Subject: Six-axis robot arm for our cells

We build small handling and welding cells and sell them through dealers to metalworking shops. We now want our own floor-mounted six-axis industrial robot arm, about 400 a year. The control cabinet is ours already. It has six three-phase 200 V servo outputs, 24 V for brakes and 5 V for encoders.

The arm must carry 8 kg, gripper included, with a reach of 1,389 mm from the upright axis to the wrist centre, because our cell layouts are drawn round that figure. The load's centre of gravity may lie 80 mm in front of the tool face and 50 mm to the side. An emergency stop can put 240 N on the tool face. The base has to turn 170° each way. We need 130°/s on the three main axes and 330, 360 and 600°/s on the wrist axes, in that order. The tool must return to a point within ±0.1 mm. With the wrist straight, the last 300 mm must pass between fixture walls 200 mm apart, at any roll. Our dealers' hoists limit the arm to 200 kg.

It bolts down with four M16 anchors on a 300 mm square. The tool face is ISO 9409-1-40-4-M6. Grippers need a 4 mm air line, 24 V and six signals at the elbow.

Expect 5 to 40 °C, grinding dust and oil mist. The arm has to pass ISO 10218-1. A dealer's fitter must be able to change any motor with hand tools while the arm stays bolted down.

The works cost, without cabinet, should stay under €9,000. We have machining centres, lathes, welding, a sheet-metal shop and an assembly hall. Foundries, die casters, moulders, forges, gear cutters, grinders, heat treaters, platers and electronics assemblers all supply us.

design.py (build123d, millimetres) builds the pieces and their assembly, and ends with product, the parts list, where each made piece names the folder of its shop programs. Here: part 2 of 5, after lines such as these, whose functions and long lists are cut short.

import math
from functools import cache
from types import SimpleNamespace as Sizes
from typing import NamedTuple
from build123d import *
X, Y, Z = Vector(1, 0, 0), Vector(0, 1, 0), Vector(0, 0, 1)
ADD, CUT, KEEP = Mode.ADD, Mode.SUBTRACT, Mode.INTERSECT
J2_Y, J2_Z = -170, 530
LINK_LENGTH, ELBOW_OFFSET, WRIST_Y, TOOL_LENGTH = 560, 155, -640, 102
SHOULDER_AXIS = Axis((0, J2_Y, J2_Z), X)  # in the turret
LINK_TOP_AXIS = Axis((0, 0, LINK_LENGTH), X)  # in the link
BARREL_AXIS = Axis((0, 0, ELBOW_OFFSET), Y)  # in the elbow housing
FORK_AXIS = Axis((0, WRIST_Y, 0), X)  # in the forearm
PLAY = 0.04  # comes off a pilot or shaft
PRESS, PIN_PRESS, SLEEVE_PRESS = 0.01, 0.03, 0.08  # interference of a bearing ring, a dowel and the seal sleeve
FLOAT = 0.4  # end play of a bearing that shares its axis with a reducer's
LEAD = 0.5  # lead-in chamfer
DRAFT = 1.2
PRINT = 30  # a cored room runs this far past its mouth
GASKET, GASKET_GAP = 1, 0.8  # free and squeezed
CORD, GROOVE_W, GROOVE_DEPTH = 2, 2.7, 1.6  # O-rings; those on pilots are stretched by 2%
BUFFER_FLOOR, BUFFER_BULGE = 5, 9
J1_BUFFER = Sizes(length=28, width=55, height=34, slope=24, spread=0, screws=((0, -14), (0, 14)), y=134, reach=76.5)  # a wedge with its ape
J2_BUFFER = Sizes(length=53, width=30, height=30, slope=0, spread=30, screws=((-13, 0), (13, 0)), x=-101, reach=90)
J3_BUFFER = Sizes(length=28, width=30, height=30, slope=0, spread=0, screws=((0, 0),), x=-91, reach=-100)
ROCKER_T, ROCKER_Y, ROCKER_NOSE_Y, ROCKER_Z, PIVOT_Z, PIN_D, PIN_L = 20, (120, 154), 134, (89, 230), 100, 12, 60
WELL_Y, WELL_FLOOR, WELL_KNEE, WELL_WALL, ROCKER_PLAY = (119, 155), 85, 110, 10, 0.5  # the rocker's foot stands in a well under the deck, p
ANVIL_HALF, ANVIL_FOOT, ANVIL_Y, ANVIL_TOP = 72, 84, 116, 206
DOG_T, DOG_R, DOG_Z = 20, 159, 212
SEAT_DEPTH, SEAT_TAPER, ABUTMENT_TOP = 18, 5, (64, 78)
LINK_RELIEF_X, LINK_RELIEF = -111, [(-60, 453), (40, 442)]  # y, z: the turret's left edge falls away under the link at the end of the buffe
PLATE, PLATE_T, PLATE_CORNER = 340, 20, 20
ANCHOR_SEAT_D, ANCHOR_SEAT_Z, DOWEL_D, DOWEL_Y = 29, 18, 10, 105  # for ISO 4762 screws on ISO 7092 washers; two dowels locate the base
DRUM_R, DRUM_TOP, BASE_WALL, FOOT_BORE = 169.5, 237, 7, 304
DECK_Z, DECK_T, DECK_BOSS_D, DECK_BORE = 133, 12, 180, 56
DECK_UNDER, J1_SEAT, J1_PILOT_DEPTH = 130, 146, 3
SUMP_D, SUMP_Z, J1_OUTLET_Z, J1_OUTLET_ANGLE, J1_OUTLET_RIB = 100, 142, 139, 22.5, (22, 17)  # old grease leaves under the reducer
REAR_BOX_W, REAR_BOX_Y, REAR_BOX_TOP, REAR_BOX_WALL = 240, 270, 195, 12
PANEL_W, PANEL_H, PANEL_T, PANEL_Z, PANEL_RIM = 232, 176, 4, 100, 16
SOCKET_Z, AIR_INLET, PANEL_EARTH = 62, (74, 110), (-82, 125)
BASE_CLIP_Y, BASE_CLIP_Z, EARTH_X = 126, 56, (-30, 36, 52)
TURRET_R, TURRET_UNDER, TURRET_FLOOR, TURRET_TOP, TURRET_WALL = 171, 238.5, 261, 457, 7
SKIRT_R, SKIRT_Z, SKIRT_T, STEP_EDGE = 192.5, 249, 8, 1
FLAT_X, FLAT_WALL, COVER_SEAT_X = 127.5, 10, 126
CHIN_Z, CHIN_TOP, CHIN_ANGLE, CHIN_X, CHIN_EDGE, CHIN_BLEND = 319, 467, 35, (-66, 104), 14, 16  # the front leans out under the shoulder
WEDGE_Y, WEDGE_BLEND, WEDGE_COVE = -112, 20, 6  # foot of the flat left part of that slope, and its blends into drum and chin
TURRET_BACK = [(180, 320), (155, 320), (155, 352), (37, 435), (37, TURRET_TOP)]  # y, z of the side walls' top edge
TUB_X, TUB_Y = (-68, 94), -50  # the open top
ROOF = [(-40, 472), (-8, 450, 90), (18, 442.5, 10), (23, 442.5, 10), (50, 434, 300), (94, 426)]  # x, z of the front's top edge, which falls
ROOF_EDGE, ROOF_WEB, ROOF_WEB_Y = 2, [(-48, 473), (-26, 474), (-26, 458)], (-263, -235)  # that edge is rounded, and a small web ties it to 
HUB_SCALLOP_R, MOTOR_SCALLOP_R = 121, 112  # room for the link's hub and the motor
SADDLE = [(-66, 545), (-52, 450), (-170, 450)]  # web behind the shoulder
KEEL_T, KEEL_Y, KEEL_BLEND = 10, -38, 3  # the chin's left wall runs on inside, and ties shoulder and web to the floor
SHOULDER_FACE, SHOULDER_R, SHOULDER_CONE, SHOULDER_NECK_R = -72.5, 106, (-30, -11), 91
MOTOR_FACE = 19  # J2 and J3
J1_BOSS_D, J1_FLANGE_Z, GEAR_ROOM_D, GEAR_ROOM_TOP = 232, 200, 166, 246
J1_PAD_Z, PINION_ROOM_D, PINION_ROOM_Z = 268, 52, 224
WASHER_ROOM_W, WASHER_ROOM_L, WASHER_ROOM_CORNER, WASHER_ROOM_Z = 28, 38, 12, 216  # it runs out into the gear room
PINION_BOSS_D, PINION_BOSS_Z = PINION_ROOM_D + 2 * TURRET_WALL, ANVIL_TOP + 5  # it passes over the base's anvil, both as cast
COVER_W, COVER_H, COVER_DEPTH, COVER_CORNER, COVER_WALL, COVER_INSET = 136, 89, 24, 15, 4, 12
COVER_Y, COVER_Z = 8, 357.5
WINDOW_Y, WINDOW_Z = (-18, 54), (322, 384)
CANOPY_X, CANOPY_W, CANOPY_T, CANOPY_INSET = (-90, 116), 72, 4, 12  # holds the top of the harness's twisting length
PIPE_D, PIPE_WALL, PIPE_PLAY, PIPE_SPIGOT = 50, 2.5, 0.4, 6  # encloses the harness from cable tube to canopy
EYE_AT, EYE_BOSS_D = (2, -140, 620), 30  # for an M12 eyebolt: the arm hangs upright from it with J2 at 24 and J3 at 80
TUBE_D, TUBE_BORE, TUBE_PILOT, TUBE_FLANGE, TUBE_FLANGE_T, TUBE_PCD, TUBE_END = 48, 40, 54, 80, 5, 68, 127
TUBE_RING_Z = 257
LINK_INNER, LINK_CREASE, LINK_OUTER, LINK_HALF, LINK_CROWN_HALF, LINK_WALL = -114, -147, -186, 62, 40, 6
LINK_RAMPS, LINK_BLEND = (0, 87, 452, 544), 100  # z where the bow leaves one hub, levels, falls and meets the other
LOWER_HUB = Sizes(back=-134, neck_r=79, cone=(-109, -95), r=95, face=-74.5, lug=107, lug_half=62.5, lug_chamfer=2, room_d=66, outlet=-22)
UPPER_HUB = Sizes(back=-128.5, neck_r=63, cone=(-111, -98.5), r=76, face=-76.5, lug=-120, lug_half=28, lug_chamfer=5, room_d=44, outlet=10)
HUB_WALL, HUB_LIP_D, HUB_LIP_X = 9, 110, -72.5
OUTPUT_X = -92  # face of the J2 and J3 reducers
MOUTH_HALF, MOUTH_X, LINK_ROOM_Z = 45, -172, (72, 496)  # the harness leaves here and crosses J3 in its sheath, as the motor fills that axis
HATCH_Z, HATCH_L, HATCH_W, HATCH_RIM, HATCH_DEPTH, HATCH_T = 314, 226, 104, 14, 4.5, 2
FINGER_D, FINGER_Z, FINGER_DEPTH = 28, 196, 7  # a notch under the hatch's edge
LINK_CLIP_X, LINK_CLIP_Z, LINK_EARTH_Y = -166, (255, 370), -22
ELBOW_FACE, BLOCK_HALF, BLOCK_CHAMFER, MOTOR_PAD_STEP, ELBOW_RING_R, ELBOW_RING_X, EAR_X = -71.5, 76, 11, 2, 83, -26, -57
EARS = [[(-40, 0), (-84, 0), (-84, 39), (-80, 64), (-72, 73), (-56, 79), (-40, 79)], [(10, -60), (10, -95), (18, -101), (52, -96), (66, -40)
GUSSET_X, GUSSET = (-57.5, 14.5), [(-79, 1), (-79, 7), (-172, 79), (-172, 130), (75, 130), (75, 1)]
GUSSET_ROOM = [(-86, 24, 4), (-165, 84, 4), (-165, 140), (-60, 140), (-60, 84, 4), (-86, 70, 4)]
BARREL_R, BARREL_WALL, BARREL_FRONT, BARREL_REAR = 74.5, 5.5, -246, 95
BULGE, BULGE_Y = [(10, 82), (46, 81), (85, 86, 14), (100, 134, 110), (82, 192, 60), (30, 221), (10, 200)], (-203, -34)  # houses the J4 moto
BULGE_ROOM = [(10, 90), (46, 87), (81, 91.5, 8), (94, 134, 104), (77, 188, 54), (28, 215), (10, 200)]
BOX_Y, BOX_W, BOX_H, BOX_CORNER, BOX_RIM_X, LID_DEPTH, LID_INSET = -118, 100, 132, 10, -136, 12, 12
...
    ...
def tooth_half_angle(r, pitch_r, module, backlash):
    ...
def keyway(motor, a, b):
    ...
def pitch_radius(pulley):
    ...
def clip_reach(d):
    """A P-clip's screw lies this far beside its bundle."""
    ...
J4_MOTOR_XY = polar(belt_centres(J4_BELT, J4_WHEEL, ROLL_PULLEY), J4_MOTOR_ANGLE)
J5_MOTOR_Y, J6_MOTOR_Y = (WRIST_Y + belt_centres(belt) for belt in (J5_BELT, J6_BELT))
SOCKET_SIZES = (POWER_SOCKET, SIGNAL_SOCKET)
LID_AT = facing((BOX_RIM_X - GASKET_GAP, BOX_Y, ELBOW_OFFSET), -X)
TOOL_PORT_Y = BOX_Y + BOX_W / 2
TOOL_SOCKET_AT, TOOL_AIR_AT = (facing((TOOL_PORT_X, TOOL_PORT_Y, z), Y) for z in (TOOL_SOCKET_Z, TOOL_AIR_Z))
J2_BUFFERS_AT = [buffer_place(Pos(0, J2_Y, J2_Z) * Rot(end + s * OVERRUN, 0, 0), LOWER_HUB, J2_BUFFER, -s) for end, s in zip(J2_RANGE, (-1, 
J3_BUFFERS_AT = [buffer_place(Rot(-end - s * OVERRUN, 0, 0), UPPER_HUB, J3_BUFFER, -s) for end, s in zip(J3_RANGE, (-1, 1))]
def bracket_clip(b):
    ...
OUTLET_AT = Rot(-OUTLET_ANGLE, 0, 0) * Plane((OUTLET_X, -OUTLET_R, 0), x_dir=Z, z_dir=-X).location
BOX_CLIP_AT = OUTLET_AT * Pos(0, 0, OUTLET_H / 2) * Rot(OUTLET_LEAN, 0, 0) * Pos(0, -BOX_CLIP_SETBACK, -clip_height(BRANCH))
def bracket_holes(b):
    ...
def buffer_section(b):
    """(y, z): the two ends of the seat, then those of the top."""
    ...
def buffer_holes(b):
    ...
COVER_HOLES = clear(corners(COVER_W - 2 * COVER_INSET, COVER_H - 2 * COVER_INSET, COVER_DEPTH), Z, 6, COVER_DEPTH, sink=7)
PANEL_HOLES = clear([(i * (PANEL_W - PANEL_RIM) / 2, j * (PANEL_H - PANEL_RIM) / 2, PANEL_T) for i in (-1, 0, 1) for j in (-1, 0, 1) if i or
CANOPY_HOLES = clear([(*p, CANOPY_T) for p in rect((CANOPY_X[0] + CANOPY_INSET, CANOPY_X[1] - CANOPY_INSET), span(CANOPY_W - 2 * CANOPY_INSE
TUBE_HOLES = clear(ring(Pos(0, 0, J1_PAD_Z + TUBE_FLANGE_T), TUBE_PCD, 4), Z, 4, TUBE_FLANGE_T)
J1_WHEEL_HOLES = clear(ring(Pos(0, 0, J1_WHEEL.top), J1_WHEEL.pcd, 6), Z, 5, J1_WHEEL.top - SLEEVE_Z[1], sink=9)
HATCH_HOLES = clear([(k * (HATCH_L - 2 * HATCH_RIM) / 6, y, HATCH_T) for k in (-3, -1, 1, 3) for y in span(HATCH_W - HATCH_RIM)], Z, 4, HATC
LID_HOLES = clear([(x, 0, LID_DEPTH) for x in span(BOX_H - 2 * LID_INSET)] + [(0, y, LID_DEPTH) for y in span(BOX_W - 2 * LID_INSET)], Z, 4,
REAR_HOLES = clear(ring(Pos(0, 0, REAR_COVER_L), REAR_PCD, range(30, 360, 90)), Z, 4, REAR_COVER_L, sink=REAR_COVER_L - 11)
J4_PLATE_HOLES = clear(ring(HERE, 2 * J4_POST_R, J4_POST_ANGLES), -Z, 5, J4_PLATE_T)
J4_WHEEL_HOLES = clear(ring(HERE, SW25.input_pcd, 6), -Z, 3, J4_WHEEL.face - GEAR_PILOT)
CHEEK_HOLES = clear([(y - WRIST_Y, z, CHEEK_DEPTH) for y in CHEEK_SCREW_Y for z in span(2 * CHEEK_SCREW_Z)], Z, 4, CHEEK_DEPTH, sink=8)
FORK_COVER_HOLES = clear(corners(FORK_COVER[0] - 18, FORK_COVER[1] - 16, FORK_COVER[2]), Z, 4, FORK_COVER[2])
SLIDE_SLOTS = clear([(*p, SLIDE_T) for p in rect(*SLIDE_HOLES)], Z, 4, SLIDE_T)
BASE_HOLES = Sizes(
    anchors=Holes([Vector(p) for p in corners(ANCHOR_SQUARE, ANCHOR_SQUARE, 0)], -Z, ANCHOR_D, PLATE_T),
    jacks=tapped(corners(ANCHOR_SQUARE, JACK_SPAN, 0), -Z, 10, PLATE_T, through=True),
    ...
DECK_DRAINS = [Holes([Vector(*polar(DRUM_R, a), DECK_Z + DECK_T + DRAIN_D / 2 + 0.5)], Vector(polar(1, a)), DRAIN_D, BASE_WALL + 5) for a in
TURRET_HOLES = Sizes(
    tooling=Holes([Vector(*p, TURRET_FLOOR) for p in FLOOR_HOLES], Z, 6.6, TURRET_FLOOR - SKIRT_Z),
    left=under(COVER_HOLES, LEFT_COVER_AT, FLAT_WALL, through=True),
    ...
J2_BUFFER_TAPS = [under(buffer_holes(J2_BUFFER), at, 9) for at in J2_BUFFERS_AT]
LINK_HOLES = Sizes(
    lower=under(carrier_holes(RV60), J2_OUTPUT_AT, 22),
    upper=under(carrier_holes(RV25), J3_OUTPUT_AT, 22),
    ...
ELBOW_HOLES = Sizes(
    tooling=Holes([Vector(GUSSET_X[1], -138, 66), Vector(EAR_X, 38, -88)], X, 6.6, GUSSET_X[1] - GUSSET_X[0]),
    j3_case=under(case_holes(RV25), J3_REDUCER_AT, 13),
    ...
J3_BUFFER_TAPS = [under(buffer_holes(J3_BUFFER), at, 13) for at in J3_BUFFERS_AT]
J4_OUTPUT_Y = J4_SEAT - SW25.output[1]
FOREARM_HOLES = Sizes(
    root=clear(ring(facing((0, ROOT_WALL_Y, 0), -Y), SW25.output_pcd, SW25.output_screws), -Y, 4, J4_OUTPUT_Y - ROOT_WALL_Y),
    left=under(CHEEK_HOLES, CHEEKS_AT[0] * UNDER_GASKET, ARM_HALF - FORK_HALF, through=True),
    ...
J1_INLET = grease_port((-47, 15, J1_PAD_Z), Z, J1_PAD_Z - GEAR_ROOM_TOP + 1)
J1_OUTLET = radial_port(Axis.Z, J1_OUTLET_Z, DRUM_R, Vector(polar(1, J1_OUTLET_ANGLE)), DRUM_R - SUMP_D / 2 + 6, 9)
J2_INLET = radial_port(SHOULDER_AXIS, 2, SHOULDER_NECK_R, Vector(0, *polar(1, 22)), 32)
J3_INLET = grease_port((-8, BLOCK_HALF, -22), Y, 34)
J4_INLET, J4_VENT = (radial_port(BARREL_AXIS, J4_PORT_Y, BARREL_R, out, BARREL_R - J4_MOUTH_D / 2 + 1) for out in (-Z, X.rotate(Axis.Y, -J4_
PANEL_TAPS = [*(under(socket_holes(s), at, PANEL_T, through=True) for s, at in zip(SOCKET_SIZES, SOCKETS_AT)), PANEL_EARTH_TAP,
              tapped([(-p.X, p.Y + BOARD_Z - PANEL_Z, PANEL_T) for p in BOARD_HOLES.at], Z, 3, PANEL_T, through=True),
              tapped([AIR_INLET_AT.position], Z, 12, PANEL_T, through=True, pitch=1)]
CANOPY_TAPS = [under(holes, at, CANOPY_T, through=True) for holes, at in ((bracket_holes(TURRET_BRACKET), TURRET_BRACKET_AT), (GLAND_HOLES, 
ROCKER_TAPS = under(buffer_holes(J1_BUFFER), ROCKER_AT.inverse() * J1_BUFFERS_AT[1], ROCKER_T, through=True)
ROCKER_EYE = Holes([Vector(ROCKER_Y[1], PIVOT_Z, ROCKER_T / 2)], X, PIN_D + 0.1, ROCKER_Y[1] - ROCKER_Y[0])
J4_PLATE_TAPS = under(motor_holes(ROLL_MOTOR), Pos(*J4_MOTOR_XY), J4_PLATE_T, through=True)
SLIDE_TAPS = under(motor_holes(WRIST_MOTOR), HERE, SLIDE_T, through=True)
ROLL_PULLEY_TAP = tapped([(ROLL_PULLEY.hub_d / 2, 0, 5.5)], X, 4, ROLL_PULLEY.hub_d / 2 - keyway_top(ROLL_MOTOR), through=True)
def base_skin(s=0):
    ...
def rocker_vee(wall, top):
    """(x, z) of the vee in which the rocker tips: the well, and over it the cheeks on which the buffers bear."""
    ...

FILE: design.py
@cache
def base_room(s=0):
    inner, boss, deck_top, pilot_top = DRUM_R - BASE_WALL, DECK_BOSS_D / 2, DECK_Z + DECK_T, J1_SEAT + J1_PILOT_DEPTH + s
    with BuildPart() as box:
        prism(Y, rect(span(REAR_BOX_W - 2 * BASE_WALL), (REAR_BOX_WALL, REAR_BOX_TOP - 17), 5), 60, REAR_BOX_Y - 16)
        rod(Axis.Z, 2 * DRUM_R, DECK_UNDER - 5, DRUM_TOP, CUT)
    with BuildPart() as anvil:  # a cheek for each buffer, buttressed on deck and drum; under them the well, and the rib for clip and earth screws
        prism(Y, [(-ANVIL_FOOT, deck_top - 1), (ANVIL_FOOT, deck_top - 1), (ANVIL_HALF, ANVIL_TOP), (-ANVIL_HALF, ANVIL_TOP)], ANVIL_Y, DRUM_R)
        rod(Axis.Z, 2 * DRUM_R - 2, 0, DRUM_TOP, KEEP)
        prism(Y, rocker_vee(0, DRUM_TOP), 0, DRUM_R, CUT)
        prism(Y, rocker_vee(WELL_WALL, deck_top - 1), WELL_Y[0] - WELL_WALL, DRUM_R)
        prism(Z, rect((EARTH_X[0] - 10, EARTH_X[-1] + 10), span(16, BASE_CLIP_Y), 7), BASE_CLIP_Z - s, DECK_Z + 1)
    with BuildPart() as room:
        turned(Axis.Z, [(0, -PRINT), (FOOT_BORE / 2, -PRINT), (FOOT_BORE / 2, PLATE_T - 4, 3), (inner, PLATE_T - 4, 5), (inner, DECK_Z, 5),
                        (boss + 6, DECK_Z), (boss, DECK_UNDER), (boss, DECK_UNDER - s), (DECK_BORE / 2 - s, DECK_UNDER - s), (DECK_BORE / 2 - s, pilot_top),
                        (boss, pilot_top), (boss, pilot_top - s), (boss + 6, deck_top), (inner, deck_top, 5), (inner, DRUM_TOP + PRINT), (0, DRUM_TOP + PRINT)])
        add(box.part)
        prism(Y, rect(span(PANEL_W - 2 * PANEL_RIM), span(PANEL_H - 2 * PANEL_RIM, PANEL_Z), 8), DRUM_R + 20, REAR_BOX_Y + PRINT)
        add(anvil.part, mode=CUT)
        port = J1_OUTLET[1]
        rib = Plane(port.at[0] - port.out * 2, x_dir=Z.cross(port.out), z_dir=-port.out)
        extrude(outline(rib, rect(*map(span, J1_OUTLET_RIB), 2)), amount=DRUM_R - boss, mode=CUT)
        prism(Y, rocker_vee(0, deck_top + 8), *WELL_Y)
    return room.part


def make_base():
    with BuildPart() as base:
        add(base_skin())
        add(base_room(), mode=CUT)
        bore(Axis.Z, RV50.output_d, J1_SEAT + J1_PILOT_DEPTH, J1_SEAT)
        rod(Axis.Z, SUMP_D, SUMP_Z, J1_SEAT, CUT)
        bore(Axis.Z, J1_SEAL[1], SUMP_Z, SUMP_Z - J1_SEAL[2])
        for p in BASE_HOLES.anchors.at:
            rod(Axis(p, Z), ANCHOR_SEAT_D, ANCHOR_SEAT_Z, PLATE_T, CUT)
        drill(*vars(BASE_HOLES).values(), *DECK_DRAINS, *J1_OUTLET)
        port = J1_OUTLET[1]
        turned(Axis(port.at[0], -port.out), [(0, port.depth), (port.d / 2, port.depth), (0, port.depth + 0.3 * port.d)], CUT)  # the drill's point
    return base.part


def shoulder_profile(s):
    return [(0, SHOULDER_FACE - s), (SHOULDER_R, SHOULDER_FACE - s), (SHOULDER_R, SHOULDER_CONE[0]), (SHOULDER_NECK_R, SHOULDER_CONE[1]),
            (SHOULDER_NECK_R, MOTOR_FACE + s), (0, MOTOR_FACE + s)]


def turret_tub(wall, side_wall, floor):
    """The turret's body, or with walls the room in it: a drum with two flats that leans out under the shoulder."""
    r, flat, top = TURRET_R - wall, FLAT_X - side_wall, CHIN_TOP + 10
    lean = Vector(0, -rise(top - CHIN_Z, CHIN_ANGLE), top - CHIN_Z)
    with BuildPart() as chin:
        with BuildSketch(Plane.XY.offset(CHIN_Z)) as section:
            Circle(r)
            add(outline(Plane.XY, rect((CHIN_X[0] + wall, CHIN_X[1] - wall), (-2 * r, 0))), mode=KEEP)
            fillet(section.vertices().sort_by_distance((r, -r, 0))[0], CHIN_EDGE - wall)
        extrude(amount=lean.length, dir=lean.normalized())
    with BuildPart() as tub:
        with BuildSketch(Plane.XY.offset(floor)):
            Circle(r)
            Rectangle(2 * flat, 3 * r, mode=KEEP)
        extrude(amount=top - floor)
        front = WEDGE_Y + 1.25 * wall
        prism(X, [(front, floor), (front - rise(top - floor, CHIN_ANGLE), top), (0, top), (0, floor)], -flat, CHIN_X[0] + wall)
        add(chin.part)
        if not wall:
            for near, blend in (((0, -r, CHIN_Z), CHIN_BLEND), ((*polar(r, 234), (CHIN_Z + floor) / 2), WEDGE_BLEND)):
                fillet(tub.edges().sort_by_distance(near)[0], blend)
            corner = Vector(CHIN_X[0], front - rise(CHIN_Z - floor, CHIN_ANGLE))
            with BuildSketch(Plane.XY.offset(CHIN_Z)):
                with Locations(corner):
                    Rectangle(2 * WEDGE_COVE, 2 * WEDGE_COVE)
                with Locations(corner - (X + Y) * WEDGE_COVE):
                    Circle(WEDGE_COVE, mode=CUT)
                Circle(r - 1, mode=KEEP)
            extrude(amount=lean.length, dir=lean.normalized())
        back = [(y - wall, z - wall) for y, z in TURRET_BACK]
        prism(X, [(back[0][0], 0), *back, (J2_Y, back[-1][1]), (J2_Y, CHIN_TOP - wall), (-2 * r, CHIN_TOP - wall), (-2 * r, 0)], -r, r, KEEP)
        roof = [(x, z - wall, *blend) for x, z, *blend in ROOF[:-1]] + [(TUB_X[1] + wall, ROOF[-1][1] - wall), (TUB_X[1] + wall, J2_Z), (ROOF[0][0], J2_Z)]
        prism(Y, roof, -2 * r, TUB_Y + 12, CUT)
        rod(SHOULDER_AXIS, 2 * (HUB_SCALLOP_R + wall), -r, CHIN_X[0] + 2 * wall, CUT)
        prism(X, [*((y, z - wall) for y, z in LINK_RELIEF), *((y, J2_Z) for y, _ in LINK_RELIEF[::-1])], -r, LINK_RELIEF_X + wall, CUT)
        rod(SHOULDER_AXIS, 2 * (MOTOR_SCALLOP_R + wall), TUB_X[1] - wall, r, CUT)
        if wall:
            turned(SHOULDER_AXIS, shoulder_profile(0), CUT)
        else:
            brow = tub.edges().filter_by_position(Axis.Y, -2 * r, J2_Y - 50).filter_by_position(Axis.X, ROOF[0][0], TUB_X[1] - 1)
            fillet(brow.filter_by(GeomType.BSPLINE).filter_by_position(Axis.Z, ROOF[-1][1], CHIN_TOP - 1), ROOF_EDGE)
    return tub.part


def beside_buffer(at, before, beyond, low, high, taper=0):
    """(y, z) of a block along a J2 buffer's seat, which starts before its inner end and stops beyond its outer one."""
    (inner, _), (outer, _), *_ = buffer_section(J2_BUFFER)
    return [(p.Y, p.Z) for p in spots(at, [(0, inner - before, low), (0, outer + beyond - taper, low), (0, outer + beyond, high), (0, inner - before, high)])]

@cache
def turret_skin(s=0):
    rim, skirt_top = TURRET_R - TURRET_WALL, SKIRT_Z + SKIRT_T
    with BuildPart() as skin:
        turned(Axis.Z, [(0, J1_FLANGE_Z - s), (J1_BOSS_D / 2, J1_FLANGE_Z - s), (J1_BOSS_D / 2 + 2, SKIRT_Z, 5), (rim, SKIRT_Z, 3), (rim, TURRET_UNDER),
                        (TURRET_R, TURRET_UNDER), (TURRET_R, SKIRT_Z), (SKIRT_R, SKIRT_Z), (SKIRT_R, skirt_top), (TURRET_R, skirt_top),
                        (TURRET_R, TURRET_FLOOR, STEP_EDGE), (0, TURRET_FLOOR)])
        with BuildSketch(Plane.XY.offset(skirt_top)):  # the foot of the body; beside its flats the step's edge stays round
            Circle(TURRET_R)
            Rectangle(2 * FLAT_X, 3 * TURRET_R, mode=KEEP)
        extrude(amount=TURRET_FLOOR - skirt_top)
        add(turret_tub(0, 0, TURRET_FLOOR))
        rod(Axis((0, J1_MOTOR_Y, 0), Z), PINION_BOSS_D, PINION_BOSS_Z, SKIRT_Z + 1)
        prism(Z, rect(span(DOG_T), (-DOG_R, 6 - J1_BOSS_D / 2), 2), DOG_Z, SKIRT_Z + 1)
        for at in J2_BUFFERS_AT:
            prism(X, beside_buffer(at, 1, -1, -SEAT_DEPTH, 0, SEAT_TAPER), -FLAT_X, CHIN_X[0])
            prism(X, beside_buffer(at, 1, BUFFER_BULGE, 0, J2_BUFFER.height), -TURRET_R, CHIN_X[0], CUT)
        turned(SHOULDER_AXIS, shoulder_profile(s))
        prism(Y, ROOF_WEB, *ROOF_WEB_Y)
        prism(X, SADDLE, CHIN_X[0], SHOULDER_CONE[0] - 4)
        rod(Axis(EYE_AT, Z), EYE_BOSS_D, -EYE_BOSS_D, s)
        for p in TURRET_HOLES.j1_motor.at:
            rod(Axis((p.X, p.Y, 0), Z), 18, SKIRT_Z - 7, SKIRT_Z + 1)
    return skin.part


@cache
def turret_room(s=0):
    pad_top = J1_PAD_Z + s
    with BuildPart() as mouth:
        prism(Z, rect(TUB_X, (TUB_Y, 2 * TURRET_R), 10), TURRET_FLOOR + 20, CHIN_TOP + PRINT)
        turned(Axis.Z, rect((TURRET_R - TURRET_WALL, 3 * TURRET_R), (TURRET_FLOOR, TURRET_BACK[0][1])), CUT)
    with BuildPart() as room:
        add(turret_tub(TURRET_WALL, FLAT_WALL, TURRET_FLOOR))
        add(mouth.part)
        for at in J2_BUFFERS_AT:  # solid under the buffers
            prism(X, beside_buffer(at, 2, BUFFER_BULGE + TURRET_WALL, *span(2 * SEAT_DEPTH)), -FLAT_X, CHIN_X[0] + TURRET_WALL, CUT)
        keel = (CHIN_X[0] + TURRET_WALL - KEEL_T, CHIN_X[0] + TURRET_WALL)
        prism(Z, rect(keel, (-2 * TURRET_R, KEEL_Y), KEEL_BLEND), TURRET_FLOOR, TURRET_TOP, CUT)
        floor = room.edges().group_by(Axis.Z)[0]
        fillet([edge for edge in floor if all(keel[0] - 1 < v.X < keel[1] + 1 for v in edge.vertices())], KEEL_BLEND)  # the keel's foot
        prism(X, rect(WINDOW_Y, WINDOW_Z, 14), -FLAT_X - PRINT, FLAT_X + PRINT)
        prism(Z, rect(span(WAIST_MOTOR.frame + 4), (-TUBE_FLANGE / 2 - 2, J1_MOTOR_Y + WAIST_MOTOR.frame / 2 + 1), 14), SKIRT_Z, pad_top, CUT)  # pad of motor and tube
        turned(Axis.Z, [(0, J1_FLANGE_Z - PRINT), (GEAR_ROOM_D / 2, J1_FLANGE_Z - PRINT), (GEAR_ROOM_D / 2, GEAR_ROOM_TOP, 3),
                        (TUBE_PILOT / 2 - s, GEAR_ROOM_TOP), (TUBE_PILOT / 2 - s, pad_top + 5), (0, pad_top + 5)])
    return room.part


def cored_d(r):
    return min(r.pilot_d - 12, MAIN_MOTOR.pilot - 7)


def reducer_core(axis, r, face, s):
    """The cored bore of the shoulder or the elbow, from the reducer's side to the motor's."""
    seat, waist = OUTPUT_X + r.flange[1] - s, cored_d(r) / 2
    with BuildPart(mode=Mode.PRIVATE) as core:
        turned(axis, [(0, face - PRINT), (r.flange_d / 2 + 1 - s, face - PRINT), (r.flange_d / 2 + 1 - s, seat), (waist, seat), (waist, MOTOR_FACE + PRINT), (0, MOTOR_FACE + PRINT)])
    return core.part


def reducer_seats(axis, r, face):
    """Bores for a reducer and its motor."""
    add(reducer_core(axis, r, face, 0), mode=CUT)
    bore(axis, r.pilot_d, OUTPUT_X + r.flange[1], OUTPUT_X + r.length + 2, sealed=True)
    bore(axis, MAIN_MOTOR.pilot, MOTOR_FACE, MOTOR_FACE - MAIN_MOTOR.pilot_l - 1, sealed=True)


J2_SEATS = (SHOULDER_AXIS, RV60, SHOULDER_FACE)
J3_SEATS = (Axis.X, RV25, ELBOW_FACE)


def make_turret():
    with BuildPart() as turret:
        add(turret_skin())
        add(turret_room(), mode=CUT)
        reducer_seats(*J2_SEATS)
        bore(Axis.Z, RV50.pilot_d, J1_FLANGE_Z, J1_SEAT + RV50.length + 1, sealed=True)
        bore(Axis.Z, TUBE_PILOT, J1_PAD_Z, GEAR_ROOM_TOP, sealed=True)
        motor_axis = Axis((0, J1_MOTOR_Y, 0), Z)
        bore(motor_axis, WAIST_MOTOR.pilot, J1_PAD_Z, J1_PAD_Z - WAIST_MOTOR.pilot_l - 1, sealed=True)
        rod(motor_axis, PINION_ROOM_D, PINION_ROOM_Z, J1_PAD_Z, CUT)
        prism(Z, rect(span(WASHER_ROOM_W), span(WASHER_ROOM_L, WASHER_ROOM_Y), WASHER_ROOM_CORNER), WASHER_ROOM_Z, PINION_ROOM_Z, CUT)
        for side in (-1, 1):  # cover seats
            prism(X, rect(span(COVER_W + 2, COVER_Y), span(COVER_H + 2, COVER_Z), COVER_CORNER + 1), side * COVER_SEAT_X, side * (FLAT_X + 1), CUT)
        drill(*vars(TURRET_HOLES).values(), *J2_BUFFER_TAPS, *J1_INLET, *J2_INLET)
    return turret.part


def link_beam(wall, a, b):
    """The link's section from a to b: flat toward the arm, crowned outward."""
    half, crown = LINK_HALF - wall, LINK_CROWN_HALF - wall / 3
    crease = half - rise(LINK_INNER - LINK_CREASE, DRAFT)
    with BuildSketch(Plane.XY.offset(a)) as section:
        with BuildLine():
            for side in (-1, 1):
                flank = Line((LINK_INNER - wall, side * half), (LINK_CREASE, side * crease))
                TangentArc(flank @ 1, (LINK_OUTER + wall, side * crown), tangent=flank % 1)
            Line((LINK_INNER - wall, -half), (LINK_INNER - wall, half))
            Line((LINK_OUTER + wall, -crown), (LINK_OUTER + wall, crown))
        make_face()
    extrude(section.sketch, amount=b - a, dir=Z)
    z0, z1, z2, z3 = LINK_RAMPS
    prism(Y, [(0, z0), (LOWER_HUB.back + wall, z0), (LINK_OUTER + wall, z1, LINK_BLEND), (LINK_OUTER + wall, z2, LINK_BLEND), (UPPER_HUB.back + wall, z3), (0, z3)],
          *span(3 * LINK_HALF), KEEP)


HUBS = ((Axis.X, LOWER_HUB, RV60), (LINK_TOP_AXIS, UPPER_HUB, RV25))


@cache
def link_skin(s=0):
    with BuildPart() as skin:
        link_beam(0, -10, LINK_LENGTH)
        for axis, hub, _ in HUBS:
            taper = rise(hub.cone[0] - hub.back, DRAFT)
            turned(axis, [(0, hub.back), (hub.neck_r - taper / 2, hub.back), (hub.neck_r + taper / 2, hub.cone[0]), (hub.r, hub.cone[1]), (hub.r, hub.face + s), (0, hub.face + s)])
            root, tip = axis.position.Z, axis.position.Z + hub.lug
            ease, flank, end = tip - math.copysign(hub.lug_chamfer, hub.lug), hub.lug_half, hub.lug_half - hub.lug_chamfer
            prism(X, [(-flank, root), (-flank, ease), (-end, tip), (end, tip), (flank, ease), (flank, root)], LINK_INNER - 1, hub.face + s)  # stop lug
        rod(LINK_TOP_AXIS, HUB_LIP_D + 2 * s, UPPER_HUB.face, HUB_LIP_X + s)
    return skin.part


@cache
def link_room(s=0):
    frame_x = LINK_INNER - HATCH_DEPTH - LINK_HOLES.hatch.depth
    with BuildPart() as room:
        link_beam(LINK_WALL, *LINK_ROOM_Z)
        prism(X, rect(span(3 * LINK_HALF), span(HATCH_L + 12, HATCH_Z)), frame_x, LINK_INNER, CUT)  # frame of the hatch
        rod(Axis((0, 0, FINGER_Z), X), FINGER_D + 2 * LINK_WALL, frame_x, LINK_INNER, CUT)
        prism(X, rect(span(HATCH_W - 2 * HATCH_RIM), span(HATCH_L - 2 * HATCH_RIM, HATCH_Z), 10), LINK_CREASE, LINK_INNER + PRINT)
        prism(Z, rect((MOUTH_X, UPPER_HUB.back), span(2 * MOUTH_HALF), 3), LINK_ROOM_Z[1] - 70, LINK_RAMPS[3] + 5)
        prism(X, rect(span(2 * MOUTH_HALF), (LINK_RAMPS[2], LINK_RAMPS[3]), 8), LINK_OUTER - PRINT, MOUTH_X + 5)
        for z in LINK_CLIP_Z:
            prism(X, rect((LINK_EARTH_Y - 8, 25), span(20, z), 6), LINK_OUTER, LINK_CLIP_X + s, CUT)
    return room.part


def hub_room(axis, hub, r, s=0):
    """Room for the front of a reducer, and for grease behind its output."""
    rim, floor = r.front_d / 2 + 1 - s, OUTPUT_X + r.front - 1 + s
    with BuildPart(mode=Mode.PRIVATE) as room:
        turned(axis, [(0, hub.back + HUB_WALL), (hub.room_d / 2, hub.back + HUB_WALL, 5), (hub.room_d / 2, floor), (rim, floor), (rim, hub.face + PRINT), (0, hub.face + PRINT)])
    return room.part


def make_link():
    with BuildPart() as link:
        add(link_skin())
        add(link_room(), mode=CUT)
        for axis, hub, r in HUBS:
            add(hub_room(axis, hub, r), mode=CUT)
            bore(axis, r.output_d, OUTPUT_X + r.front - 1, OUTPUT_X)
        prism(X, rect(span(HATCH_W + 1), span(HATCH_L + 1, HATCH_Z), 10.5), LINK_INNER - HATCH_DEPTH, LINK_INNER + 1, CUT)
        rod(Axis((0, 0, FINGER_Z), X), FINGER_D, LINK_INNER - FINGER_DEPTH, LINK_INNER, CUT)
        drill(*vars(LINK_HOLES).values())
    return link.part


def pad(plane, w, h, corner, depth, draft=DRAFT, mode=ADD):
    """A rounded rectangle, extruded with draft."""
    less = rise(abs(depth), draft)
    loft([outline(plane, rect(span(w), span(h), corner)), outline(plane.offset(depth), rect(span(w - 2 * less), span(h - 2 * less), corner - less))], ruled=True, mode=mode)


def bulge(points, wall):
    front, rear, reach = BULGE_Y[0] + wall, BULGE_Y[1] - wall, 2 * BARREL_R
    with BuildPart(mode=Mode.PRIVATE) as part:
        prism(Y, points, front - 5, rear + 5)
        prism(Z, [(0, front - rise(BARREL_R, DRAFT)), (reach, front + rise(BARREL_R, DRAFT)), (reach, rear - rise(BARREL_R, DRAFT)), (0, rear + rise(BARREL_R, DRAFT))],
              0, 2 * ELBOW_OFFSET, KEEP)
    return part.part


def abutments():
    """Outlines of what backs the J3 buffers: a rib to the side box, and a block on the gusset."""
    (a, b), (c, d) = ([(p.Y, p.Z) for p in spots(at, [(0, v) for v in span(J3_BUFFER.width + 2)])] for at in J3_BUFFERS_AT)
    return [a, b, (TOOL_PORT_Y - 2, b[1]), (TOOL_PORT_Y - 2, a[1])], [c, d, (d[0], ABUTMENT_TOP[1]), (c[0], ABUTMENT_TOP[1])]


@cache
def elbow_skin(s=0):
    with BuildPart() as skin:
        rod(BARREL_AXIS, 2 * BARREL_R, BARREL_FRONT - s, BARREL_REAR + s)
        for half, end in ((BLOCK_HALF, GUSSET_X[1]), (BLOCK_HALF - MOTOR_PAD_STEP, MOTOR_FACE + s)):  # block, and the motor's pad
            prism(X, quartered([(half, half - BLOCK_CHAMFER), (half - BLOCK_CHAMFER, half)]), ELBOW_FACE - s, end)
        rod(Axis.X, 2 * ELBOW_RING_R, ELBOW_FACE - s, ELBOW_RING_X)
        for ear in EARS:
            prism(X, ear, ELBOW_FACE - s, EAR_X)
        prism(X, GUSSET, *GUSSET_X)
        tip, (rib, block) = J3_BUFFER.x - J3_BUFFER.length / 2, abutments()
        prism(X, rib, tip, GUSSET_X[0] + 7)
        prism(X, block, tip, GUSSET_X[0])
        prism(Y, [(tip, ABUTMENT_TOP[0]), (GUSSET_X[0], ABUTMENT_TOP[1]), (tip, ABUTMENT_TOP[1])], block[1][0], block[0][0], CUT)  # the block tapers to its tip
        with BuildSketch(Plane.XY.offset(ELBOW_OFFSET)):
            with Locations(*[(0, y) for y in TOP_PAD_Y]):
                SlotCenterToCenter(TOP_PAD_HOLES, TOP_PAD_W)
        extrude(amount=BARREL_R + TOP_PAD_H)
        add(bulge(BULGE, 0))
        pad(Plane(facing((BOX_RIM_X - s, BOX_Y, ELBOW_OFFSET), X)), BOX_H - 1, BOX_W - 1, BOX_CORNER - 0.5, s - BOX_RIM_X - 25, -DRAFT)
    return skin.part


@cache
def elbow_room(s=0):
    inner, wall = BARREL_R - BARREL_WALL, J4_SEAT + BULKHEAD_T
    with BuildPart() as room:
        turned(BARREL_AXIS, [(0, BARREL_REAR + PRINT), (inner, BARREL_REAR + PRINT), (inner, wall, 4), (SW25.body_d / 2 - s, wall), (SW25.body_d / 2 - s, J4_SEAT - s),
                             (J4_MOUTH_D / 2 - s, J4_SEAT - s), (J4_MOUTH_D / 2 - s, BARREL_FRONT - PRINT), (0, BARREL_FRONT - PRINT)])
        add(bulge(BULGE_ROOM, BARREL_WALL))
        prism(X, GUSSET_ROOM, GUSSET_X[0] + 7, GUSSET_X[1] - 7)
        prism(X, abutments()[1], *GUSSET_X, CUT)
        prism(X, rect(span(BOX_W - 2 * BARREL_WALL, BOX_Y), span(BOX_H - 2 * BARREL_WALL, ELBOW_OFFSET), 5), BOX_RIM_X - PRINT, -25)
        for p in ELBOW_HOLES.j4_plate.at:  # posts of the motor plate, tied to the wall
            with BuildSketch(Plane.XZ.offset(2 - J4_PLATE_Y)):
                SlotCenterPoint((1.1 * p.X, ELBOW_OFFSET + 1.1 * (p.Z - ELBOW_OFFSET)), (p.X, p.Z), J4_POST_D)
            extrude(amount=J4_PLATE_Y - wall, mode=CUT)
            rod(Axis(p, Y), 13, -3, s, CUT)
        prism(Y, rect((-BARREL_R, ELBOW_HOLES.bracket.at[0].X + 6), span(BRACKET_PAD[0], ELBOW_OFFSET), 5), BARREL_BRACKET_Y - BRACKET_PAD[1], BARREL_BRACKET_Y + s, CUT)
        for p in ELBOW_HOLES.rear.at:
            rod(Axis(p, Y), 10, -20, s + 1, CUT)
        for p in ELBOW_HOLES.lid.at:
            outward = (p - Vector(p.X, BOX_Y, ELBOW_OFFSET)).normalized() * 4
            with BuildSketch(Plane.YZ.offset(BOX_RIM_X - s - 1)):
                SlotCenterPoint((p.Y + outward.Y, p.Z + outward.Z), (p.Y, p.Z), LID_BOSS_W)
            extrude(amount=17 + s, mode=CUT)
        rod(Axis(ELBOW_HOLES.tooling.at[0], -X), 16, 0, ELBOW_HOLES.tooling.depth, CUT)
        extrude(outline(Plane(BOX_CLIP_AT), rect(BOX_SHELF.x, BOX_SHELF.y, 4)), amount=BOX_SHELF.t, dir=X, mode=CUT)
    return room.part


def make_elbow_housing():
    with BuildPart() as elbow:
        add(elbow_skin())
        add(elbow_room(), mode=CUT)
        reducer_seats(*J3_SEATS)
        bore(BARREL_AXIS, J4_MOUTH_D, BARREL_FRONT, J4_SEAT)
        bore(BARREL_AXIS, SW25.body_d, J4_SEAT, J4_SEAT + BULKHEAD_T)
        add(outlet(OUTLET_AT), mode=CUT)
        prism(Y, rect(span(NOTCH_W), (BLOCK_HALF + 1, ELBOW_OFFSET)), BARREL_REAR - NOTCH_DEPTH, BARREL_REAR, CUT)
        for place in (TOOL_SOCKET_AT, TOOL_AIR_AT):  # spot faces
            rod(Axis(place.position, Y), SPOT_FACE_D, 0, 3, CUT)
        drill(*vars(ELBOW_HOLES).values(), *J3_BUFFER_TAPS, *J3_INLET, *J4_INLET, *J4_VENT)
    return elbow.part


def stadium(plane, r):
    """The forearm's side outline, from the wrist axis back along the plane's x."""
    with BuildSketch(plane) as side:
        with Locations(((ARM_Y - WRIST_Y) / 2, 0)):
            SlotCenterToCenter(ARM_Y - WRIST_Y, 2 * r)
    return side.sketch


@cache
def forearm_skin(s=0):
    middle = Plane((0, WRIST_Y, 0), x_dir=Y, z_dir=X)
    with BuildPart() as skin:
        loft([stadium(middle.offset(x), ARM_R + rise(ARM_HALF - abs(x), DRAFT)) for x in (-ARM_HALF - s, 0, ARM_HALF + s)], ruled=True)
        hub = (ROOT_HUB_D + SLEEVE_PRESS) / 2 + s
        turned(Axis.Y, [(0, ROOT_HUB_Y + s), (hub - LEAD, ROOT_HUB_Y + s), (hub, ROOT_HUB_Y + s - LEAD), (hub, DISC_Y[0] + s), (BARREL_R, DISC_Y[0] + s), (BARREL_R, DISC_Y[1]),
                        (NECK_R, DISC_Y[1] - 2, 8), (NECK_R, ARM_Y - 10), (0, ARM_Y - 10)])
        prism(Y, quartered(NECK_RIB), ARM_Y, DISC_Y[1] + 1)
    return skin.part


@cache
def forearm_room(s=0):
    eye, seat, wall = SW25.input_d / 2 - s, ROOT_SEAT_D / 2, ROOT_WALL_Y + ROOT_SEAT
    with BuildPart() as room:
        turned(Axis.Y, [(0, ROOT_HUB_Y + PRINT), (eye, ROOT_HUB_Y + PRINT), (eye, ROOT_WALL_Y - s), (seat, ROOT_WALL_Y - s), (seat, wall), (NECK_BORE / 2, wall, 4),
                        (NECK_BORE / 2, ARM_Y - 10), (FORK_PORT_D / 2, ARM_Y - 10), (FORK_PORT_D / 2, FORK_ROOT - 10), (0, FORK_ROOT - 10)])
        back, front = ARM_Y + ARM_ROOM, FORK_ROOT + FORK_WALL
        prism(X, [(back, -ARM_ROOM, 42), (back, ARM_ROOM, 42), (front, ARM_ROOM, 3), (front, -ARM_ROOM, 3)], -ARM_ROOM, ARM_ROOM)
        prism(X, rect((WRIST_Y - ARM_R - PRINT, FORK_ROOT - s), span(2 * (ARM_R + PRINT))), -FORK_HALF, FORK_HALF)
        for y, side in ((J5_MOTOR_Y, -1), (J6_MOTOR_Y, 1)):
            prism(X, rect([y + edge for edge in ARM_WINDOW_Y], [side * z for z in ARM_WINDOW_Z], 4), -ARM_HALF - PRINT, ARM_HALF + PRINT)
        rod(Axis((0, ARM_CLIP_Y - 6, -3), X), HAND_HOLE_D, 0, ARM_HALF + PRINT)
    return room.part


def make_forearm():
    with BuildPart() as forearm:
        add(forearm_skin())
        add(forearm_room(), mode=CUT)
        bore(Axis.Y, SW25.output_d, ROOT_HUB_Y, J4_OUTPUT_Y)
        bore(Axis.Y, GUARD_COLLAR_D, J4_OUTPUT_Y, J4_OUTPUT_Y - GUARD_COLLAR)
        bore(FORK_AXIS, SW20.body_d, -ARM_HALF, 0)
        bore(FORK_AXIS, CARTRIDGE_D, ARM_HALF, 0)
        drill(*vars(FOREARM_HOLES).values())
    return forearm.part


# ================================================================ cast covers: a skin and a room, with the rim on z = 0
def make_cover(skin, room, holes):
    with BuildPart() as cover:
        add(skin)
        add(room, mode=CUT)
        drill(holes)
    return cover.part


def boss(p, d, a, b):
    """A screw boss that tapers toward the rim at a."""
    turned(Axis((p.X, p.Y, 0), Z), [(0, a), (d / 2 + rise(a, 2), a), (d / 2 + rise(b, 2), b), (0, b)], CUT)


def outlet_outline(inset=0):
    return outline(Plane.XY, rect(span(OUTLET_W - 2 * inset), span(2 * (OUTLET_W - inset)), 6 - inset))


def outlet(place):
    """The slot through which the harness passes the corner of the side box."""
    with BuildPart(mode=Mode.PRIVATE) as slot:
        extrude(outlet_outline(), amount=OUTLET_H, dir=Z)
    return place * slot.part


def side_cover_casting(s=0):
    with BuildPart() as room:
        pad(Plane.XY.offset(-s), COVER_W - 2 * COVER_WALL - 1, COVER_H - 2 * COVER_WALL - 1, COVER_CORNER - COVER_WALL, COVER_DEPTH - COVER_WALL + s, 2)
        for p in COVER_HOLES.at:
            boss(p + Vector(math.copysign(3, p.X), math.copysign(3, p.Y)), 23, -s, COVER_DEPTH)
    with BuildPart() as cover:
        pad(Plane.XY.offset(-s), COVER_W + 2 * rise(s, DRAFT), COVER_H + 2 * rise(s, DRAFT), COVER_CORNER, COVER_DEPTH + s)
        fillet(cover.edges().group_by(Axis.Z)[-1], 1.5)
    return cover.part, room.part


def make_side_cover():
    return make_cover(*side_cover_casting(), COVER_HOLES)


LID_OUTLET_AT = LID_AT.inverse() * OUTLET_AT


def box_lid_casting(s=0):
    with BuildPart() as room:
        pad(Plane.XY.offset(-s), BOX_H - 10, BOX_W - 10, BOX_CORNER - 3, LID_DEPTH - COVER_WALL + s, 2)
        fillet(room.edges().group_by(Axis.Z)[-1], 5)
        for p in LID_HOLES.at:
            boss(p + Vector(p.X, p.Y).normalized() * 5, 22, -s, LID_DEPTH)
    with BuildPart() as lid:
        pad(Plane.XY.offset(-s), BOX_H + 2 * rise(s, DRAFT), BOX_W + 2 * rise(s, DRAFT), BOX_CORNER, LID_DEPTH + s)
        fillet(lid.edges().group_by(Axis.Z)[-1], BOX_CORNER - 1)
    return lid.part, room.part


def make_box_lid():
    with BuildPart() as lid:
        add(make_cover(*box_lid_casting(), LID_HOLES))
        add(outlet(LID_OUTLET_AT), mode=CUT)
    return lid.part


def rear_cover_casting(s=0):
    wall, rim = REAR_COVER_WALL, BARREL_R + s * (BARREL_R - REAR_COVER_R) / REAR_COVER_L
    with BuildPart() as room:
        turned(Axis.Z, [(0, -s), (rim - wall - 1, -s), (REAR_COVER_R - wall + 1, REAR_COVER_L - wall, 4), (0, REAR_COVER_L - wall)])
        for p in REAR_HOLES.at:
            boss(p, 15, -s, REAR_COVER_L)
    with BuildPart() as cover:
        turned(Axis.Z, [(0, -s), (rim, -s), (REAR_COVER_R, REAR_COVER_L, 7), (0, REAR_COVER_L)])
    return cover.part, room.part


def make_rear_cover():
    return make_cover(*rear_cover_casting(), REAR_HOLES)


def cheek_cover_casting(s=0):
    def section(z, wall=0):
        return stadium(Plane.XY.offset(z), ARM_R - wall - z * (ARM_R - CHEEK_R) / CHEEK_DEPTH)

    with BuildPart() as room:
        loft([section(z, CHEEK_WALL + 0.3) for z in (-s, CHEEK_DEPTH - CHEEK_WALL)], ruled=True)
        for p in CHEEK_HOLES.at:
            boss(p + Y * math.copysign(3, p.Y), 17, -s, CHEEK_DEPTH)
    with BuildPart() as cover:
        loft([section(z) for z in (-s, CHEEK_DEPTH)], ruled=True)
    return cover.part, room.part


def make_cheek_cover():
    with BuildPart() as cover:
        add(make_cover(*cheek_cover_casting(), CHEEK_HOLES))
        rod(Axis.Z, CHEEK_RELIEF_D, 0, CHEEK_RELIEF, CUT)
    return cover.part


# ================================================================ sheet: plates, brackets and gaskets
def gasket(outer, inner, holes, ear_d=12):
    """A flat ring with an ear round each screw."""
    with BuildPart() as part:
        with BuildSketch():
            add(outer)
            add(inner, mode=CUT)
            with Locations(*[(p.X, p.Y) for p in holes.at]):
                Circle(ear_d / 2)
                Circle(holes.d / 2, mode=CUT)
            add(outer, mode=KEEP)
        extrude(amount=GASKET, dir=Z)
    return part.part


def make_panel_gasket():
    return gasket(RectangleRounded(PANEL_W, PANEL_H, 6), RectangleRounded(PANEL_W - 2 * PANEL_RIM, PANEL_H - 2 * PANEL_RIM, 8), PANEL_HOLES)


def make_lid_gasket():
    with BuildPart() as part:
        add(gasket(*(outline(Plane.XY, rect(span(BOX_H - less), span(BOX_W - less), BOX_CORNER - less / 2)) for less in (1, 11)), LID_HOLES, 16))
        add(outlet(LID_OUTLET_AT), mode=CUT)
    return part.part


def make_rear_gasket():
    return gasket(Circle(BARREL_R), Circle(BARREL_R - 5), REAR_HOLES, 11)


def make_cheek_gasket():
    return gasket(stadium(Plane.XY, ARM_R), stadium(Plane.XY, ARM_R - 5), CHEEK_HOLES, 15)


def make_battery_gasket():
    return gasket(*(outline(Plane.XY, rect(span(COVER_W - less), span(COVER_H - less), COVER_CORNER - less / 2)) for less in (0, 12)), COVER_HOLES, 18)


def make_fork_gasket():
    return gasket(RectangleRounded(*FORK_COVER[:2], 6), Circle(FORK_PORT_D / 2), FORK_COVER_HOLES)


def split_grommet(w, h, *holes):
    """A rubber block that fills a slot in a rim; each hole opens at a slit to take its cable."""
    with BuildPart() as block:
        with BuildSketch():
            Rectangle(w, h)
            for at, hole in holes:
                with Locations(at):
                    add(hole, mode=CUT)
                    Rectangle(0.5, h, align=(Align.CENTER, Align.MIN), mode=CUT)
        extrude(amount=GROMMET_T)
    return block.part


def make_outlet_grommet():
    return split_grommet(OUTLET_W, OUTLET_H, ((0, 0), SlotOverall(*OUTLET_HOLE, rotation=90)))


def make_notch_grommet():
    return split_grommet(NOTCH_W, NOTCH_DEPTH, *((at, Circle(d / 2)) for at, d in NOTCH_BORES.values()))


def make_connector_panel():
    with BuildPart() as panel:
        with BuildSketch():
            RectangleRounded(PANEL_W, PANEL_H, 6)
            for s in SOCKET_SIZES:
                with Locations((s.x, SOCKET_Z - PANEL_Z)):
                    RectangleRounded(*s.cut, 2, mode=CUT)
        extrude(amount=PANEL_T)
        drill(PANEL_HOLES, *PANEL_TAPS)
    return panel.part


def make_link_hatch():
    with BuildPart() as hatch:
        with BuildSketch():
            RectangleRounded(HATCH_L, HATCH_W, 10)
        extrude(amount=HATCH_T)
        drill(HATCH_HOLES)
    return hatch.part

def make_fork_cover():
    with BuildPart() as cover:
        with BuildSketch():
            RectangleRounded(*FORK_COVER[:2], 6)
        extrude(amount=FORK_COVER[2])
        drill(FORK_COVER_HOLES)
    return cover.part


def make_canopy():
    with BuildPart() as canopy:
        prism(Z, rect(CANOPY_X, span(CANOPY_W), 8), 0, CANOPY_T)
        rod(Axis.Z, PIPE_D + PIPE_PLAY, 0, CANOPY_T, CUT)
        drill(CANOPY_HOLES, *CANOPY_TAPS)
    return canopy.part


def make_j4_motor_plate():
    """Slides on its slots to tension the J4 belt, which a hand reaches through the side box."""
    half, (x, y), rim = ROLL_MOTOR.frame / 2, J4_MOTOR_XY, 7
    a, b, c, d = J4_PLATE_HOLES.at
    with BuildPart() as plate:
        with BuildSketch():
            add(outline(Plane.XY, [(x + half, y - half, 6), (x + half, y + half, 6), (a.X + rim, a.Y + 2, 6), (b.X + 4, b.Y + rim, 6), (b.X - rim, b.Y + rim, 6), (x - half, y + half, 6),
                                   (c.X - rim, c.Y + rim, 6), (c.X - rim, c.Y - rim + 1, 6), (d.X + rim, d.Y - rim, 6), (x - half + 12, y - half, 6)]))
            with Locations(J4_MOTOR_XY):
                Circle(ROLL_MOTOR.pilot / 2 + 0.1, mode=CUT)
            with Locations(*J4_PLATE_HOLES.at):
                SlotCenterToCenter(J4_SLIDE, J4_PLATE_HOLES.d, rotation=J4_MOTOR_ANGLE, mode=CUT)
        extrude(amount=J4_PLATE_T, dir=Z)
        drill(J4_PLATE_TAPS)
    return plate.part


def make_belt_plate():
    """Slides forward on its slots to take a wrist belt, and back to tension it."""
    with BuildPart() as plate:
        with BuildSketch():
            add(outline(Plane.XY, rect(SLIDE_X, span(SLIDE_H), 4)))
            Circle(WRIST_MOTOR.pilot / 2 + 0.1, mode=CUT)
            with Locations(*[(p.X + (SLIDE_SLACKEN - SLIDE_TIGHTEN) / 2, p.Y) for p in SLIDE_SLOTS.at]):
                SlotCenterToCenter(SLIDE_SLACKEN + SLIDE_TIGHTEN, SLIDE_SLOTS.d, mode=CUT)
        extrude(amount=SLIDE_T, dir=Z)
        drill(SLIDE_TAPS)
    return plate.part


def bracket_clip_hole(b):
    return clear([(clip_reach(b.clip), 0, 0)], Z, 5, b.t).moved(bracket_clip(b))


def bracket_plan(b, end):
    left, right = span(b.width)
    return [(left, -b.foot, b.corner), (right, -b.foot, b.corner), (right, end), (left, end)]


def make_bracket(b):
    """An angle that carries a P-clip: the foot lies on z = 0, the leg's outer face on y = 0."""
    with BuildPart() as bracket:
        prism(X, [(-b.foot, 0), (0, 0, 2 * b.t), (0, b.leg), (-b.t, b.leg), (-b.t, b.t, b.t), (-b.foot, b.t)], *span(b.width))
        prism(Z, bracket_plan(b, b.t), 0, b.leg, KEEP)
        drill(bracket_holes(b), bracket_clip_hole(b))
    return bracket.part


def make_turret_bracket():
    return make_bracket(TURRET_BRACKET)


def make_barrel_bracket():
    return make_bracket(BARREL_BRACKET)


# ================================================================ hard stops
def make_stop_rocker():
    (inner, outer), (foot, nose), step = ROCKER_Y, ROCKER_Z, PIVOT_Z + J1_BUFFER.reach + J1_BUFFER.width / 2
    with BuildPart() as rocker:
        prism(Z, [(*p, 2) for p in ((inner, foot), (outer, foot), (outer, nose), (ROCKER_NOSE_Y, nose), (ROCKER_NOSE_Y, step), (inner, step))], 0, ROCKER_T)
        drill(ROCKER_TAPS, ROCKER_EYE)
    return rocker.part


def make_buffer(b):
    with BuildPart() as buffer:
        prism(X, buffer_section(b), *span(b.length))
        drill(buffer_holes(b))
    return buffer.part


def make_j1_buffer():
    return make_buffer(J1_BUFFER)


def make_j2_buffer():
    return make_buffer(J2_BUFFER)


def make_j3_buffer():
    return make_buffer(J3_BUFFER)


# ================================================================ turned pieces, gears and pulleys
TUBE_TOP, TUBE_SHOULDER, TUBE_JOURNAL = J1_PAD_Z + TUBE_FLANGE_T, J1_WHEEL.top + FLOAT, J1_WHEEL.top - GEAR_BEARING[2] - 2
TUBE_TRACK = [(TUBE_D / 2 - 2, TUBE_END), (TUBE_D / 2, TUBE_END + 5.5), (TUBE_D / 2, TUBE_JOURNAL - 3)]  # DIN 3760 cone; the track passes the bearing freely
TUBE_SEAT = [TUBE_TRACK[-1], (GEAR_BEARING[0] / 2, TUBE_JOURNAL), (GEAR_BEARING[0] / 2, TUBE_SHOULDER), (TUBE_PILOT / 2 - LEAD, TUBE_SHOULDER),
             ((TUBE_PILOT - PLAY) / 2, TUBE_SHOULDER + 1), ((TUBE_PILOT - PLAY) / 2, J1_PAD_Z), (TUBE_FLANGE / 2, J1_PAD_Z), (TUBE_FLANGE / 2, TUBE_TOP)]
TUBE_MOUTH, TUBE_LIP = 1, TUBE_TOP + PIPE_SPIGOT
PIPE_BORE, PIPE_TOP = PIPE_D - 2 * PIPE_WALL, TURRET_TOP + CANOPY_T - PIPE_PLAY
TUBE_SPIGOT = [((PIPE_BORE - PIPE_PLAY) / 2, z) for z in (TUBE_TOP, TUBE_LIP)]


def make_cable_tube():
    r = TUBE_BORE / 2
    with BuildPart() as tube:
        turned(Axis.Z, [*TUBE_TRACK, *TUBE_SEAT, *TUBE_SPIGOT, (r + TUBE_MOUTH, TUBE_LIP), (r, TUBE_LIP - TUBE_MOUTH), (r, TUBE_END + TUBE_MOUTH), (r + TUBE_MOUTH, TUBE_END)])
        turned(Axis.Z, rect((TUBE_PILOT / 2 - GROOVE_DEPTH, TUBE_PILOT), span(GROOVE_W, TUBE_RING_Z)), CUT)
        drill(TUBE_HOLES)
    return tube.part


def make_standpipe():
    """Drops through the canopy onto the cable tube's spigot; the gland shuts it in."""
    return make_sleeve(PIPE_BORE, PIPE_D, TUBE_TOP, PIPE_TOP)


GUARD_OUTSIDE = [(GUARD_D / 2 - LEAD, GUARD_L), (GUARD_D / 2, GUARD_L - LEAD), (GUARD_D / 2, 0), (GUARD_COLLAR_D / 2 - 0.1, 0), (GUARD_COLLAR_D / 2 - 0.1, -GUARD_COLLAR)]


def make_guard_tube():
    """Keeps the wrist cables off the spinning bore of the J4 reducer; its collar is shut in between that reducer and the forearm."""
    with BuildPart() as tube:
        turned(Axis.Z, [*GUARD_OUTSIDE, (GUARD_BORE / 2, -GUARD_COLLAR), (GUARD_BORE / 2, GUARD_L)])
    return tube.part


TRACK_OUTSIDE = [(J4_SEAL[0] / 2 - TRACK_CONE[0], TRACK_L), (J4_SEAL[0] / 2, TRACK_L - TRACK_CONE[1]), (J4_SEAL[0] / 2, 0)]


def make_seal_sleeve():
    with BuildPart() as sleeve:
        turned(Axis.Z, [(0, TRACK_L), *TRACK_OUTSIDE, (0, 0)])
        bore(Axis.Z, ROOT_HUB_D, 0, TRACK_L)
    return sleeve.part


def make_pinion(gear, motor):
    with BuildPart() as pinion:
        spur_teeth(gear, gear.length - gear.face, gear.length)
        rod(Axis.Z, gear.hub_d, 0, gear.length)
        bore(Axis.Z, motor.shaft, 0, gear.length)
        keyway(motor, 0, gear.length)
    return pinion.part


def make_j1_pinion():
    return make_pinion(J1_PINION, WAIST_MOTOR)


J1_WHEEL_BORE = 61


def make_j1_centre_gear():
    g = J1_WHEEL
    with BuildPart() as gear:
        spur_teeth(g, g.top - g.face, g.top)
        rod(Axis.Z, g.hub_d, g.top - g.length, g.top)
        rod(Axis.Z, J1_WHEEL_BORE, g.top - g.length, g.top, CUT)
        bore(Axis.Z, SLEEVE_D, g.top - g.length, SLEEVE_Z[1])
        bore(Axis.Z, GEAR_BEARING[1] - PRESS, g.top, g.top - GEAR_BEARING[2])
        drill(J1_WHEEL_HOLES)
    return gear.part


def pulley_teeth(pulley, a, b):
    """HTD 3M grooves with rounded lips from height a to b; a groove lies on +x."""
    g, rim, step = PULLEY_GROOVE, pitch_radius(pulley) - BELT_LAND, 360 / pulley.teeth
    groove_r, lip_r = rim - g.depth + g.r, rim - g.tip_r
    lip = math.degrees(math.acos((groove_r ** 2 + lip_r ** 2 - (g.r + g.tip_r) ** 2) / (2 * groove_r * lip_r)))
    flanks = [(Vector(groove_r, 0) * g.tip_r + Vector(polar(lip_r, side * lip)) * g.r) / (g.r + g.tip_r) for side in (-1, 1)]
    tooth = [Edge.make_tangent_arc(polar(rim, -lip), polar(1, 90 - lip), flanks[0]), Edge.make_three_point_arc(flanks[0], (rim - g.depth, 0), flanks[1]),
             Edge.make_tangent_arc(polar(rim, lip), polar(1, lip - 90), flanks[1]), Edge.make_three_point_arc(*(polar(rim, angle) for angle in (lip, step / 2, step - lip)))]
    extrude(Pos(0, 0, a) * Face(Wire([edge.rotate(Axis.Z, k * step) for k in range(pulley.teeth) for edge in tooth])), amount=b - a, dir=Z)


HUB_END = WRIST_MOTOR.shaft_l + END_GAP


def make_pulley(p, motor):
    a, b = p.hub + PULLEY_FLANGE_T, p.hub + PULLEY_FLANGE_T + PULLEY_FACE
    with BuildPart() as pulley:
        pulley_teeth(p, a, b)
        rod(Axis.Z, p.hub_d, 0, p.hub)
        for z in (p.hub, b):
            rod(Axis.Z, p.flange_d, z, z + PULLEY_FLANGE_T)
        bore(Axis.Z, motor.shaft, 0, b + PULLEY_FLANGE_T)
        keyway(motor, 0, b + PULLEY_FLANGE_T)
        if motor.tap:
            rod(Axis.Z, END_ROOM_D, HUB_END - motor.collar, b + PULLEY_FLANGE_T, CUT)
        else:
            drill(ROLL_PULLEY_TAP)
    return pulley.part


def make_j4_input_pulley():
    with BuildPart() as pulley:
        pulley_teeth(J4_WHEEL, 0, J4_WHEEL.face)
        rod(Axis.Z, SW25.bore, 0, J4_WHEEL.face, CUT)
        bore(Axis.Z, SW25.input_d, J4_WHEEL.face, J4_WHEEL.face - GEAR_PILOT)
        drill(J4_WHEEL_HOLES)
    return pulley.part


BEARING_SEATS = (SHAFT_COLLAR[0] - SHAFT_BEARING[2], SHAFT_COLLAR[1])
CIRCLIP_Z = SHAFT_COLLAR[1] + SHAFT_BEARING[2]
FLIP = Rot(180, 0, 0)
GEAR_END, DRIVE_END = Pos(0, 0, SHAFT_ENDS[0] + WRIST_MOTOR.shaft_l) * FLIP, Pos(0, 0, SHAFT_ENDS[1] - WRIST_MOTOR.shaft_l)  # a wrist shaft's ends are like its motor's
MITRE_CONE = MITRE.module * MITRE.teeth / math.sqrt(2)  # from the apex to the heel
MITRE_TOE = 1 - MITRE.face / MITRE_CONE
MITRE_ROOT = -1.2 * MITRE.module


def mitre_point(height, share=1):
    """Radius and distance from the apex of a point that stands height above the pitch cone at the heel, or a share of the way there."""
    return share * (MITRE_CONE + height) / math.sqrt(2), share * (MITRE_CONE - height) / math.sqrt(2)


def mitre_gap():
    """Half the gap between two teeth at the heel: (height above the pitch cone, half width)."""
    rows = []
    for height in (MITRE_ROOT, *(k * MITRE.module for k in (-0.55, 0, 0.55, 1.15))):
        r = MITRE_CONE + height
        half = math.pi * MITRE.module / (2 * MITRE_CONE) - math.radians(tooth_half_angle(r, MITRE_CONE, MITRE.module, MITRE.backlash))
        rows.append((r * math.cos(half) - MITRE_CONE, r * math.sin(half)))
    return rows


MITRE_FRONT = [mitre_point(MITRE_ROOT - 0.4, MITRE_TOE), mitre_point(MITRE.module, MITRE_TOE), mitre_point(MITRE.module)]
MITRE_BACK = [mitre_point(MITRE_ROOT - 0.8), (MITRE.hub_d / 2, mitre_point(MITRE_ROOT - 0.8)[1]), (MITRE.hub_d / 2, BEARING_SEATS[0] - SHIM_T)]
